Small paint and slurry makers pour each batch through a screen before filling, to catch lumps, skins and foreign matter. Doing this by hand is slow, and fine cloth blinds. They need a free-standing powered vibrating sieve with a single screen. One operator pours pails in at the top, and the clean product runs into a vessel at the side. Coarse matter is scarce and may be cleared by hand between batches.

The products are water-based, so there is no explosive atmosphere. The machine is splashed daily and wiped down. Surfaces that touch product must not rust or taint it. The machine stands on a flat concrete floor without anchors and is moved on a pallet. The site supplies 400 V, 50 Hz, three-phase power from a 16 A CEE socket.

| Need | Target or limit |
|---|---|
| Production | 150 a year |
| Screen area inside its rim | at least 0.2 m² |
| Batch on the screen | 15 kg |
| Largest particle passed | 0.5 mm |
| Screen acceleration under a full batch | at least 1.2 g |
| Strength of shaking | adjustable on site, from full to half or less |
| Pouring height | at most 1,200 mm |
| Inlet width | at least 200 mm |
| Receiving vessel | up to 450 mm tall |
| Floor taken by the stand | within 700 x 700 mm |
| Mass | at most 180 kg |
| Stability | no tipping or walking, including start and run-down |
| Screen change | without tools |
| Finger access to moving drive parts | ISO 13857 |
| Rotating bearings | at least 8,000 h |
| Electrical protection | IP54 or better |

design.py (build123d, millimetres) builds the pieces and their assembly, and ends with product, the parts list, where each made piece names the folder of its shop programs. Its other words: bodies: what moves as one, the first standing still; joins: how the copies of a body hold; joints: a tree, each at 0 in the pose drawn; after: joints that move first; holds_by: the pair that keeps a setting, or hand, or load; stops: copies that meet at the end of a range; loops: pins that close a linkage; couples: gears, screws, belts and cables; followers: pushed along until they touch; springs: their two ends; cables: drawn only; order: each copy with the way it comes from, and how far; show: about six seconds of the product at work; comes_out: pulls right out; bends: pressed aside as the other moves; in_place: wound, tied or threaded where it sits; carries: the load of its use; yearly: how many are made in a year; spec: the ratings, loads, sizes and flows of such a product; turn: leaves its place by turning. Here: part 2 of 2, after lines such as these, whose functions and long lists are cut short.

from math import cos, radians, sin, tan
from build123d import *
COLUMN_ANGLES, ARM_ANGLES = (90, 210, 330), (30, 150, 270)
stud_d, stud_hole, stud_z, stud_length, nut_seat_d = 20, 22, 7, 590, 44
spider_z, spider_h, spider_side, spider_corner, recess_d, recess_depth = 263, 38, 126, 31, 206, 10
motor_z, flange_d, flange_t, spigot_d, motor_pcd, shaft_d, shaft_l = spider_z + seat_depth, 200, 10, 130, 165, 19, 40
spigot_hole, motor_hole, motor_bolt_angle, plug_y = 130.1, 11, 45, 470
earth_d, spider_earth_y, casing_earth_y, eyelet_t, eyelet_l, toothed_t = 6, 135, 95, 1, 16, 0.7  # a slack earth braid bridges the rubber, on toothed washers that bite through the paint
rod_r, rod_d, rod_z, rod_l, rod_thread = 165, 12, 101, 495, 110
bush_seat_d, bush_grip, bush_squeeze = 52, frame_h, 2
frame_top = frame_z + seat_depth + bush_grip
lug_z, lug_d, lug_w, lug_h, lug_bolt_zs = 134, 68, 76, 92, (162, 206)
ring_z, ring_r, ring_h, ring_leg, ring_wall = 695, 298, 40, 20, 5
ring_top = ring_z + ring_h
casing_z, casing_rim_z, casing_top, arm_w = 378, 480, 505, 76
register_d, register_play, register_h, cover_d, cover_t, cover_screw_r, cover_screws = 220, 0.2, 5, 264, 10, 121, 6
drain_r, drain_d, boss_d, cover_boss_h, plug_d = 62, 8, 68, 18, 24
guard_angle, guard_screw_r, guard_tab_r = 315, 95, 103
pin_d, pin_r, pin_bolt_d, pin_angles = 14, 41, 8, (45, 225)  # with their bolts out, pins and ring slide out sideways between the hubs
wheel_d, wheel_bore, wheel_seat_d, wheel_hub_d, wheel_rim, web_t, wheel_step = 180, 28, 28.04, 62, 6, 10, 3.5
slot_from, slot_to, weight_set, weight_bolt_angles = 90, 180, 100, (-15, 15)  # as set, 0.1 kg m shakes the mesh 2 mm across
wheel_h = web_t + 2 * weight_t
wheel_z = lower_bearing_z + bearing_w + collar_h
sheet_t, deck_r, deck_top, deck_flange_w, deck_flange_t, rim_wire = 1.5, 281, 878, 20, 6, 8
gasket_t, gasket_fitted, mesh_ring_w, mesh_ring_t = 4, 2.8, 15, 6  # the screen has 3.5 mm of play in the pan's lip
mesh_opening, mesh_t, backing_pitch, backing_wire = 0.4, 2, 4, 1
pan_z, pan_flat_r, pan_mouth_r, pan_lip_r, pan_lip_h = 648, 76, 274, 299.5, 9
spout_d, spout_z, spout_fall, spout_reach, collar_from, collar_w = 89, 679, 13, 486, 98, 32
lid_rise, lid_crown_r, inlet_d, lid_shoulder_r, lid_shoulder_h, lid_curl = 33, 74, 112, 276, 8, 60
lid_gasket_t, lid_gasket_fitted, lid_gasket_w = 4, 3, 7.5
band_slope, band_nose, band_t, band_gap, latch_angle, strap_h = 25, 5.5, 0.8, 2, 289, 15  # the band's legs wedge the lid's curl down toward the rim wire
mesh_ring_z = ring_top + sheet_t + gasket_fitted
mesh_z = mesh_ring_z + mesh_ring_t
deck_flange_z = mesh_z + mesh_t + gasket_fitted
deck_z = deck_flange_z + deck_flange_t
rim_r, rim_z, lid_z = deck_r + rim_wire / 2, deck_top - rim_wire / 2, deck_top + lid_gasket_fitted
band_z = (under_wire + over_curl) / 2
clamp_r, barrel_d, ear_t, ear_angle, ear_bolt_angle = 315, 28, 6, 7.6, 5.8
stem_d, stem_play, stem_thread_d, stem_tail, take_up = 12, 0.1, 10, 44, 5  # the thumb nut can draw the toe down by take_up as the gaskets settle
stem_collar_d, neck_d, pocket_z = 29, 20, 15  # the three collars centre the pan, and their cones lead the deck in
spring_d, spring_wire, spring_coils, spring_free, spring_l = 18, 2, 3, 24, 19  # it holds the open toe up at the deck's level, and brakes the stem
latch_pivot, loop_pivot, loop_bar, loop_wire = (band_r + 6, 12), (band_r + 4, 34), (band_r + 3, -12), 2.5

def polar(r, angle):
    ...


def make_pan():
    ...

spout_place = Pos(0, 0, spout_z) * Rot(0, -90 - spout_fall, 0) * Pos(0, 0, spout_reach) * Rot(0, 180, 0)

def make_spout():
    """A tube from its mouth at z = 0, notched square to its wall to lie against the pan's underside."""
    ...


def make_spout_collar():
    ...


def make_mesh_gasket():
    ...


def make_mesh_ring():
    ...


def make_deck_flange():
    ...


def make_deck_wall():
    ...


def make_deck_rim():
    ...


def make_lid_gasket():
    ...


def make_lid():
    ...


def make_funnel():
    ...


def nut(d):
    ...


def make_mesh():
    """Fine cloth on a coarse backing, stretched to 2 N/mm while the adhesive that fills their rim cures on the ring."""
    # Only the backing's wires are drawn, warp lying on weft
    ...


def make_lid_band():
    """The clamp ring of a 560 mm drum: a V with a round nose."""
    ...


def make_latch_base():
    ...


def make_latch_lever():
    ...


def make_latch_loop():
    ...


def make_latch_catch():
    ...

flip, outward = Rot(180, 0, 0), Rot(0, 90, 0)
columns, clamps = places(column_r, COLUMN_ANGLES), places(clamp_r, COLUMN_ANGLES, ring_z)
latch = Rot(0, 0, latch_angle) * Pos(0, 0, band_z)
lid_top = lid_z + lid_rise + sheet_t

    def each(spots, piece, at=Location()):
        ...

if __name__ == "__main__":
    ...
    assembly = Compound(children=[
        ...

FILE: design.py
        *each(clamps, nut(stem_thread_d), flip * Pos(0, 0, 23)),  # Lock nut
        Pos(0, 0, pan_z + sheet_t) * make_pan(),  # Pan-1
        spout_place * make_spout(),  # Spout-1
        spout_place * Pos(0, 0, collar_from) * make_spout_collar(),  # Spout collar-1
        *each([Pos(0, 0, mesh_ring_z - gasket_t), Pos(0, 0, mesh_z + mesh_t)], make_mesh_gasket()),  # Mesh gasket
        Pos(0, 0, mesh_ring_z) * make_mesh_ring(),  # Mesh ring-1
        Pos(0, 0, mesh_z) * make_mesh(),  # Mesh-1

        Pos(0, 0, deck_flange_z) * make_deck_flange(),  # Deck flange-1
        Pos(0, 0, deck_z) * make_deck_wall(),  # Deck wall-1
        Pos(0, 0, rim_z) * make_deck_rim(),  # Deck rim-1
        Pos(0, 0, lid_z - lid_gasket_t) * make_lid_gasket(),  # Lid gasket-1
        Pos(0, 0, lid_z + lid_rise) * flip * make_lid(),  # Lid-1
        Pos(0, 0, lid_top + sheet_t) * make_funnel(),  # Funnel-1
        latch * make_lid_band(),  # Lid band-1
        latch * make_latch_base(),  # Latch base-1
        latch * make_latch_lever(),  # Latch lever-1
        latch * make_latch_loop(),  # Latch loop-1
        latch * make_latch_catch(),  # Latch catch-1
    ])


def copies(name, count, first=1):
    return [f"{name}-{k}" for k in range(first, first + count)]


def put(names, way, travel):
    return {"put": names, "from": list(way), "travel": travel}


def made(name, material, finish, **more):
    return {name: {"folder": name.lower().replace(" ", "_"), "material": material, "finish": finish, **more}}


def bought(name, what, finish, **more):
    return {name: {"bought": what, "finish": finish, **more}}


def on_band(point):
    return list(Vector(*point, band_z).rotate(Axis.Z, latch_angle))


def swung(angle, way):
    """The rods' angles when the weights pull toward way, and the carrier stands opposite them."""
    return {f"{joint}.{name}": round(angle * f(radians(way)), 3) for joint in ("gyrate", "swing 2", "swing 3") for name, f in (("tilt", cos), ("lean", sin))}


def thread(male, d, pitch, z0, z1):
    return {"male": male, "d": d, "pitch": pitch, "from": [0, 0, z0], "to": [0, 0, z1]}


IRON, STEEL, ALLOY, INOX = "cast iron", "mild steel S235", "aluminium A356", "stainless steel 304"
RED, GREEN, OLIVE, GREY, DULL = "#6b3f38 paint", "#6f8762 paint", "#4f5949 paint", "#4d4746 paint", "stainless steel"
MOTOR, LATCH = "three-phase motor IEC 80 B5, 400 V 0.55 kW 1400 rpm, IP55", "stainless toggle latch with wire loop and catch"
orbit, swell = 0.15, 1.4  # degrees that the rods swing: running, and at most as the machine runs up and down
clamp_shut, clamp_open, clamp_back = -10.5, 150, 179.5
above, below = (0, 0, 1), (0, 0, -1)
radial = [tuple(polar(1, a)) for a in ARM_ANGLES]
upper_mounts, lower_mounts = ([list(polar(rod_r, a) + (0, 0, z)) for a in ARM_ANGLES] for z in (frame_top - bush_grip / 2, lug_z + bush_grip / 2))
swing = {"type": "ball", "axis": [0, 0, 1], "range": {"tilt": [-swell, swell], "lean": [-swell, swell], "turn": [-swell, swell]}}
hangers = {f"hanger {k}": [f"{name}-{n}" for name, count in (("Rod", 3), ("Bush", 12), ("Bush washer", 12), ("Bush sleeve", 6), ("Hanger nut", 6), ("Levelling nut", 6), ("Jam nut", 6))
                           for n in range(k, count + 1, 3)] for k in (1, 2, 3)}
rotor = ["Spindle-1", "Flywheel-1", "Wheel key-1", "Lower weight-1", "Upper weight-1", *copies("Weight washer", 2), *copies("Weight screw", 2),
         "Hub key-2", "Coupling hub-2", "Hub screw-2", *copies("Coupling pin", 2, 3), *copies("Pin bolt", 2, 3), *copies("Bearing inner ring", 2)]
band = ["Lid band-1", "Latch base-1", "Latch catch-1"]
carrier = ["Casing-1", "Cover-1", "Cover plug-1", "Hatch-1", "Earth washer-2", "Earth eyelet-2", "Earth screw-2", "Carrier ring-1", "Pan-1", "Spout-1", "Spout collar-1", "Mesh ring-1", "Mesh-1",
           *[c for name, count in (("Bearing outer ring", 2), ("Hatch screw", 2), ("Cover screw", cover_screws), ("Coupling guard", 2), ("Guard screw", 4), ("Upright", 3), ("Arm bolt", 9),
                                   ("Lug", 3), ("Lug bolt", 6), ("Foot", 3), ("Foot bolt", 6), ("Foot nut", 6), ("Clamp bracket", 3), ("Clamp spring", 3), ("Bracket bolt", 6), ("Bracket nut", 6),
                                   ("Mesh gasket", 2)) for c in copies(name, count)]]

product = {
    "name": "Gyratory sieve",
    "yearly": 150,
    "pieces": {
        **made("Base", IRON, RED), **made("Spider", IRON, GREEN), **made("Top frame", IRON, GREEN),
        **made("Lower sleeve", STEEL, GREY), **made("Upper sleeve", STEEL, GREY), **made("Coupling guard", "steel DC01", "#2a2c29 paint"),
        **made("Rod", "steel C45", "blackened steel"), **made("Bush", "rubber NR", "black rubber"), **made("Lug", IRON, OLIVE), **made("Upright", STEEL, OLIVE),
        **made("Bush sleeve", STEEL, "blackened steel"), **made("Bush plate", STEEL, OLIVE), **made("Hatch", STEEL, OLIVE),
        **made("Casing", ALLOY, GREEN), **made("Cover", ALLOY, OLIVE), **made("Carrier ring", STEEL, RED), **made("Foot", STEEL, RED),
        **made("Spindle", "steel C45", "steel"), **made("Flywheel", "steel C45", "blackened steel"), **made("Upper weight", STEEL, "blackened steel"), **made("Lower weight", STEEL, "blackened steel"),
        **made("Coupling hub", "steel C45", "blackened steel"), **made("Coupling pin", "free-cutting steel 11SMnPb30", "zinc steel"), **made("Coupling ring", "rubber NBR", "black rubber"),
        **made("Clamp bracket", STEEL, RED), **made("Clamp stem", INOX, DULL), **made("Clamp lever", INOX, DULL), **made("Clamp spring", INOX, DULL),
        **made("Pan", INOX, DULL), **made("Spout", INOX, DULL), **made("Spout collar", INOX, DULL), **made("Mesh ring", INOX, DULL),
        **made("Deck flange", INOX, DULL), **made("Deck wall", INOX, DULL), **made("Deck rim", INOX, DULL), **made("Lid", INOX, DULL), **made("Funnel", INOX, DULL),
        **made("Mesh gasket", "foam", "#7a4a3c rubber"), **made("Lid gasket", "foam", "#7a4a3c rubber"),  # closed-cell nitrile sponge, ASTM D1056 2B2: 50 kPa as fitted, 450 N on each toe
        **bought("Column stud", f"ROD M20x{stud_length}", RED), **bought("Column washer", "ISO7089 M20", RED), **bought("Column nut", "ISO4032 M20", RED),
        **bought("Motor", MOTOR, "#573733 paint", material="aluminium", grams=10000), **bought("Motor cowl", MOTOR, GREY, material="steel", grams=400),
        **bought("Motor shaft", MOTOR, "steel", material="steel"),
        **bought("Motor bolt", "ISO4762 M10x55", "blackened steel"), **bought("Motor washer", "ISO7089 M10", "blackened steel"), **bought("Motor nut", "ISO7040 M10", "blackened steel"),
        **bought("Starter plug", "motor-starter plug CEE 16 A 400 V 3P+E, IP54, with on/off switch, overload relay and no-volt release", "grey plastic", material="PC", grams=800),
        **bought("Earth eyelet", "ring terminal DIN 46234 6-6", "tinned copper", material="copper"), **bought("Earth screw", "ISO4017 M6x10", "zinc steel"),
        **bought("Earth washer", "serrated lock washer DIN 6798 A 6.4", "zinc steel", material="steel"),
        **bought("Hub key", "parallel key DIN 6885 A 6x6x28", "steel", material="steel"), **bought("Wheel key", "parallel key DIN 6885 A 8x7x40", "steel", material="steel"),
        **bought("Hub screw", "ISO4026 M6x10", "blackened steel"), **bought("Pin bolt", "ISO4017 M8x20", "zinc steel"), **bought("Guard screw", "ISO4017 M6x12", "zinc steel"),
        **bought("Bearing inner ring", "BEARING 6205", "steel"), **bought("Bearing outer ring", "BEARING 6205", "steel"),  # sealed, greased for life, clearance C4
        **bought("Weight screw", "ISO4762 M10x40", "blackened steel"), **bought("Weight washer", "wedge-lock washer pair DIN 25201 M10", "zinc steel", material="steel"),
        **bought("Cover screw", "ISO4017 M8x25", "blackened steel"), **bought("Hatch screw", "ISO4017 M6x16", "blackened steel"), **bought("Plate screw", "ISO4017 M6x16", OLIVE),
        **bought("Cover plug", "screw plug DIN 908 M24x1.5 with locking patch", "blackened steel", material="steel", threads=[thread(True, plug_d, 1.5, 0, -14)]),
        **bought("Arm bolt", "ISO4017 M12x40", OLIVE), **bought("Lug bolt", "ISO4017 M12x40", OLIVE),
        **bought("Bush washer", "washer ISO 7094 M12", "blackened steel", material="steel"), **bought("Hanger nut", "ISO7040 M12", "blackened steel"),
        **bought("Levelling nut", "ISO4032 M12", "blackened steel"), **bought("Jam nut", "ISO4035 M12", "blackened steel"),
        **bought("Foot bolt", "ISO4017 M8x40", RED), **bought("Foot nut", "ISO7040 M8", GREY), **bought("Bracket bolt", "ISO4017 M8x25", RED), **bought("Bracket nut", "ISO7040 M8", RED),
        **bought("Thumb nut", "knurled nut DIN 466 M10", RED, material="steel", threads=[thread(False, stem_thread_d, 1.5, 0, 23)]), **bought("Lock nut", "ISO4032 M10", RED),
        **bought("Mesh", f"woven stainless filter cloth, {mesh_opening} mm opening, on a backing cloth of {backing_wire} mm wire", DULL, material=INOX),
        **bought("Lid band", "stainless drum clamp ring 560 mm, V section", DULL, material=INOX, flexible=True),
        **bought("Latch base", LATCH, DULL, material=INOX), **bought("Latch lever", LATCH, DULL, material=INOX), **bought("Latch catch", LATCH, DULL, material=INOX),
        **bought("Latch loop", LATCH, DULL, material="stainless spring steel 301", flexible=True),
    },

    "bodies": {
        "stand": ["Base-1"],
        "motor": ["Motor shaft-1", "Hub key-1", "Coupling hub-1", "Hub screw-1", *copies("Coupling pin", 2), *copies("Pin bolt", 2), "Coupling ring-1"],  # the ring flexes between the two hubs
        **hangers,
        "carrier": carrier,
        "deck": ["Deck flange-1", "Deck wall-1", "Deck rim-1"],
        "lid": ["Lid-1", "Funnel-1", "Lid gasket-1", *band],  # the unlatched band springs open, and lifts off with the lid
        "rotor": rotor,
        "latch": ["Latch lever-1"],
        "loop": ["Latch loop-1"],
        "weights": ["Lower weight-2", "Upper weight-2", *copies("Weight washer", 2, 3), *copies("Weight screw", 2, 3)],
        **{f"clamp {k}": [f"{name}-{k}" for name in ("Clamp stem", "Clamp lever", "Thumb nut", "Lock nut")] for k in (1, 2, 3)},
    },
    "joins": [
        ["Flywheel-1", "Spindle-1", "press"], ["Bearing outer ring-1", "Casing-1", "press"], ["Bearing outer ring-2", "Cover-1", "press"],
        # MIG welds in the steel, TIG welds in the stainless
        *[[foot, "Carrier ring-1", "weld"] for foot in copies("Foot", 3)],
        *[[f"Clamp lever-{k}", f"Clamp stem-{k}", "weld"] for k in (1, 2, 3)],
        ["Spout-1", "Pan-1", "weld"], ["Spout collar-1", "Spout-1", "weld"], ["Deck flange-1", "Deck wall-1", "weld"], ["Deck rim-1", "Deck wall-1", "weld"], ["Funnel-1", "Lid-1", "weld"],
        ["Latch base-1", "Lid band-1", "weld"], ["Latch catch-1", "Lid band-1", "weld"],
        ["Mesh-1", "Mesh ring-1", "glue"], ["Lid gasket-1", "Lid-1", "glue"], ["Mesh gasket-1", "Mesh ring-1", "glue"], ["Mesh gasket-2", "Mesh-1", "glue"],
        ["Mesh gasket-1", "Pan-1", "rests"], ["Pan-1", "Carrier ring-1", "rests"],  # so with the deck off; in use the clamps squeeze them
        # Medium-strength thread locker
        *[[screw, "Casing-1", "glue"] for screw in copies("Arm bolt", 9) + copies("Cover screw", cover_screws) + copies("Guard screw", 4)],
        *[[screw, "Cover-1", "glue"] for screw in copies("Hatch screw", 2)], *[[f"Pin bolt-{k}", f"Coupling pin-{k}", "glue"] for k in (1, 2, 3, 4)],
        *[[f"Lug bolt-{k}", f"Lug-{(k + 1) // 2}", "glue"] for k in range(1, 7)], *[[f"Column nut-{k + 1}", f"Column stud-{k % 3 + 1}", "glue"] for k in range(6)],
        *[[f"Hub screw-{k}", f"Coupling hub-{k}", "glue"] for k in (1, 2)],
    ],
    "joints": [
        {"name": "motor", "type": "hinge", "on": "stand", "moves": "motor", "at": [0, 0, motor_z], "axis": [0, 0, 1]},
        *[{"name": name, "on": "stand", "moves": hanger, "at": at, **swing} for name, hanger, at in zip(("gyrate", "swing 2", "swing 3"), hangers, upper_mounts)],
        {"name": "hang", "on": "hanger 1", "moves": "carrier", "at": lower_mounts[0], **swing},
        {"name": "spindle", "type": "hinge", "on": "carrier", "moves": "rotor", "at": [0, 0, wheel_z], "axis": [0, 0, 1]},
        {"name": "unbalance", "type": "hinge", "on": "rotor", "moves": "weights", "at": [0, 0, wheel_z], "axis": [0, 0, 1], "range": [slot_from - weight_set, slot_to - weight_set],
         "holds_by": ["Upper weight-2", "Flywheel-1"]},
        {"name": "deck", "type": "slide", "on": "carrier", "moves": "deck", "at": [0, 0, deck_z], "axis": [0, 0, 1], "range": [0, 120], "comes_out": True, "holds_by": "hand",
         "after": {f"clamp {k}": clamp_open for k in (1, 2, 3)}},
        {"name": "lid", "type": "slide", "on": "deck", "moves": "lid", "at": [0, 0, lid_z], "axis": [0, 0, 1], "range": [0, 80], "comes_out": True, "holds_by": "hand", "after": {"latch": 150}},
        {"name": "latch", "type": "hinge", "on": "lid", "moves": "latch", "at": on_band(latch_pivot), "axis": [0, 0, -1], "range": [0, 150], "holds_by": ["Latch loop-1", "Latch catch-1"]},
        {"name": "loop", "type": "hinge", "on": "latch", "moves": "loop", "at": on_band(loop_pivot), "axis": [0, 0, 1], "range": [0, 140]},
        *[{"name": f"clamp {k}", "type": "hinge", "on": "carrier", "moves": f"clamp {k}", "at": list(polar(clamp_r, a) + (0, 0, ring_top)), "axis": [0, 0, 1], "range": [clamp_shut, clamp_back],
           "holds_by": [f"Clamp lever-{k}", "Deck flange-1"]} for k, a in enumerate(COLUMN_ANGLES, 1)],
    ],
    "stops": [{"joint": "unbalance", "at": end - weight_set, "between": [screw, "Flywheel-1"]} for end, screw in ((slot_from, "Weight screw-3"), (slot_to, "Weight screw-4"))]
    + [{"joint": f"clamp {k}", "at": end, "between": [f"Clamp lever-{k}", other]} for k in (1, 2, 3) for end, other in ((clamp_shut, "Deck wall-1"), (clamp_back, "Deck flange-1"))],
    "loops": [{"between": [f"hanger {k}", "carrier"], "type": "ball", "at": lower_mounts[k - 1], "axis": [0, 0, 1]} for k in (2, 3)],
    "followers": [{"joint": "loop", "between": ["Latch loop-1", "Latch catch-1", "Lid band-1"], "toward": -1}],
    "bends": [["Latch loop-1", "Latch catch-1"], ["Lid band-1", "Deck rim-1"]],
    "springs": [{"copy": f"Clamp spring-{k}", "from": ["carrier", list(polar(clamp_r, a) + (0, 0, ring_z + pocket_z))],
                 "to": [f"clamp {k}", list(polar(clamp_r, a) + (0, 0, ring_z + pocket_z + spring_l))]} for k, a in enumerate(COLUMN_ANGLES, 1)],
    "couples": [{"follows": "spindle", "drive": "motor", "ratio": 1, "between": ["Coupling pin-3", "Coupling ring-1"]}],
    "cables": [
        {"d": 10, "finish": "black rubber", "through": [["stand", [0, 154, motor_z - 110], [0, 1, 0]], ["stand", [60, 300, 80], [0, 1, -0.2]], ["stand", [0, plug_y - 65, 40], [0, 1, 0]]]},
        {"d": 3.6, "finish": "tinned copper", "through": [["stand", [0, spider_earth_y + eyelet_l, spider_z + spider_h + toothed_t + 2.8], [0, 1, 0]], ["stand", [0, 190, 345], [0, 0, 1]],
                                                          ["carrier", [0, casing_earth_y + eyelet_l, casing_z - toothed_t - 2.8], [0, -1, 0]]]}],
    "order": [
        {"put": ["Base-1"]},
        put(copies("Column stud", 3), above, 70), put(copies("Column washer", 3), below, 40), put(copies("Column nut", 3), below, 40),
        put(copies("Lower sleeve", 3), above, stud_length),
        {"group": "drive", "steps": [
            {"put": ["Motor-1", "Motor shaft-1", "Motor cowl-1"]}, put(["Hub key-1"], (1, 0, 0), 20),
            {"group": "lower hub", "steps": [
                {"put": ["Coupling hub-1"]}, put(copies("Coupling pin", 2), above, 20), put(copies("Pin bolt", 2), below, 25), put(["Coupling ring-1"], above, 25), put(copies("Coupling pin", 2, 3), above, 25)]},
            put(["@lower hub"], above, 50), put(["Hub screw-1"], (1, 0, 0), 20),
            put(["Spider-1"], above, 90), put(copies("Motor washer", 4), above, 20), put(copies("Motor bolt", 4), above, 70),
            *[put([f"Earth {name}-1"], above, 20) for name in ("washer", "eyelet", "screw")],
            *[{"put": [name], "path": [[0, 0, -20], list(polar(60, a))]} for k, a in enumerate(range(motor_bolt_angle, 360, 90), 1) for name in (f"Motor washer-{k + 4}", f"Motor nut-{k}")]]},
        put(["@drive"], above, stud_length),
        {"group": "vibrator", "steps": [  # each bearing is pressed into its seat by the outer ring, before the spindle slides in
            {"put": ["Casing-1"]}, *[put([f"Earth {name}-2"], below, 20) for name in ("washer", "eyelet", "screw")], put(["Bearing inner ring-1", "Bearing outer ring-1"], above, 130),
            {"group": "spindle", "steps": [
                {"put": ["Spindle-1"]}, put(["Wheel key-1"], (1, 0, 0), 20),
                {"group": "wheel", "steps": [{"put": ["Flywheel-1"]}, put(copies("Lower weight", 2), below, 30), put(copies("Upper weight", 2), above, 30),
                                             put(copies("Weight washer", 4), above, 20), put(copies("Weight screw", 4), above, 60)]},
                put(["@wheel"], above, 80)]},
            put(["@spindle"], above, 190),
            {"group": "cover", "steps": [{"put": ["Cover-1"]}, put(["Bearing inner ring-2", "Bearing outer ring-2"], below, 30)]},
            put(["@cover"], above, 60), put(copies("Cover screw", cover_screws), above, 40), put(["Cover plug-1"], above, 30), put(["Hatch-1"], above, 30), put(copies("Hatch screw", 2), above, 30),
            put(["Hub key-2"], (1, 0, 0), 20), put(["Coupling hub-2"], below, 60), put(["Hub screw-2"], (1, 0, 0), 20)]},
        put(["@vibrator"], above, 300),  # it is propped on blocks until it hangs on the rods
        *[{"put": [f"Pin bolt-{k}"], "path": [[0, 0, 21], list(polar(90, a))]} for k, a in enumerate(pin_angles, 3)],
        *[step for k, way in enumerate(radial, 1) for step in (
            {"group": f"leg {k}", "steps": [{"put": [f"Upright-{k}"]}, put([f"Lug-{k}"], -Vector(way), 20), put(copies("Lug bolt", 2, 2 * k - 1), way, 50)]},
            put([f"@leg {k}"], way, 150), put(copies("Arm bolt", 3, 3 * k - 2), way, 50),
            {"group": f"hanger {k}", "steps": [{"put": [f"Rod-{k}"]}, *[part for n, end in ((k, below), (k + 3, above)) for part in (
                put([f"Jam nut-{n}"], end, 120), put([f"Levelling nut-{n}"], end, 120),
                {"group": f"mount {n}", "steps": [{"put": [f"Bush-{n + 3}"]}, put([f"Bush sleeve-{n}"], end, 70), put([f"Bush washer-{n + 3}"], -Vector(end), 20)]}, put([f"@mount {n}"], end, 120))]]},
            put([f"@hanger {k}"], above, 420))],
        *[put(copies(name, 3), below, 45) for name in ("Bush", "Bush washer")], put(copies("Hanger nut", 3), below, 30),
        put(copies("Upper sleeve", 3), above, 300), put(["Top frame-1"], above, 190), put(copies("Bush plate", 3), above, 50), put(copies("Plate screw", 12), above, 30),
        *[put(copies(name, 3, 10), above, 50) for name in ("Bush", "Bush washer")], put(copies("Hanger nut", 3, 4), above, 30),
        put(copies("Column washer", 3, 4), above, 50), put(copies("Column nut", 3, 4), above, 50),
        put(["Coupling guard-1"], polar(1, -8), 380), put(["Coupling guard-2"], polar(1, 188), 380),
        *[{"put": [f"Guard screw-{k}"], "path": [[0, 0, -14], list(polar(300, a))]} for k, a in enumerate(range(guard_angle, guard_angle + 360, 90), 1)],
        {"group": "ring", "steps": [{"put": ["Carrier ring-1"]}, *[put([f"Foot-{k}"], way, 20) for k, way in enumerate(radial, 1)]]},
        put(["@ring"], above, 50), put(copies("Foot bolt", 6), above, 50), put(copies("Foot nut", 6), below, 20),
        *[step for k, a in enumerate(COLUMN_ANGLES, 1) for step in (
            put([f"Clamp bracket-{k}"], polar(1, a), 30),
            *[put([f"{name}-{n}"], polar(way, a + side * ear_bolt_angle), 25) for n, side in ((2 * k - 1, -1), (2 * k, 1)) for name, way in (("Bracket bolt", 1), ("Bracket nut", -1))])],
        {"group": "pan", "steps": [
            {"put": ["Pan-1"]}, put(["Spout-1"], below, 100), put(["Spout collar-1"], (-cos(radians(spout_fall)), 0, -sin(radians(spout_fall))), 150)]},
        {"put": ["@pan"], "turn": {"at": [-pan_lip_r, 0, ring_top], "axis": [0, -1, 0], "angle": 20}, "path": [[0, 0, 10], [330, 0, 215]]},
        {"group": "screen", "steps": [{"put": ["Mesh ring-1"]}, put(["Mesh-1"], above, 20), put(["Mesh gasket-1"], below, 20), put(["Mesh gasket-2"], above, 20)]}, put(["@screen"], above, 30),
        {"group": "deck", "steps": [{"put": ["Deck wall-1"]}, put(["Deck flange-1"], below, 20), put(["Deck rim-1"], above, 20)]}, put(["@deck"], above, 40),
        put(copies("Clamp spring", 3), above, 40),
        *[step for k in (1, 2, 3) for step in (
            {"group": f"clamp {k}", "steps": [{"put": [f"Clamp stem-{k}"]}, put([f"Clamp lever-{k}"], above, 20)]}, put([f"@clamp {k}"], above, 100))],
        put(copies("Thumb nut", 3), below, 50), put(copies("Lock nut", 3), below, 30),
        {"group": "lid", "steps": [{"put": ["Lid-1"]}, put(["Funnel-1"], above, 20), put(["Lid gasket-1"], below, 20)]}, put(["@lid"], above, 40),
        {"group": "band", "steps": [{"put": ["Lid band-1"]}, put(["Latch base-1", "Latch lever-1", "Latch loop-1", "Latch catch-1"], polar(1, latch_angle), 20)]},
        {"put": ["@band"], "in_place": "opened"},
        put(["Starter plug-1"], (0, 1, 0), 50),
    ],
    "show": [
        {"move": {"latch": 150, **{f"clamp {k}": clamp_open for k in (1, 2, 3)}}, "seconds": 0.6},
        {"move": {"lid": 80, "deck": 80}, "seconds": 0.6}, {"move": {"lid": 0, "deck": 0}, "seconds": 0.6},
        {"move": {"latch": 0, **{f"clamp {k}": 0 for k in (1, 2, 3)}}, "seconds": 0.6},
        *[{"move": {"motor": a, **swung(orbit, a + weight_set / 2)}, "seconds": 0.125, "steady": True} for a in range(90, 2520, 90)],
        {"move": {"motor": 2520, **swung(0, 0)}, "seconds": 0.3},
    ],
    "carries": [{"on": ["Mesh-1"], "newtons": 200}],
    "spec": {
        "size": [None, None, 1050], "grams": 150000, "volts": 400, "watts": 550, "ip": 54,
        "loads": [{"joint": "motor", "newton_metres": 9}, {"on": "Flywheel-1", "newtons": 2400, "way": [1, 0, 0], "at": [wheel_d / 2, 0, wheel_z + wheel_h / 2]}],  # starting torque, and the weights' greatest pull
        "flows": [{"of": "water-based paint", "bar": 0, "in": [0, 0, lid_z], "out": list((spout_place * Pos(0, 0, spout_reach / 2)).position), "bore": mesh_opening}],
    },
}
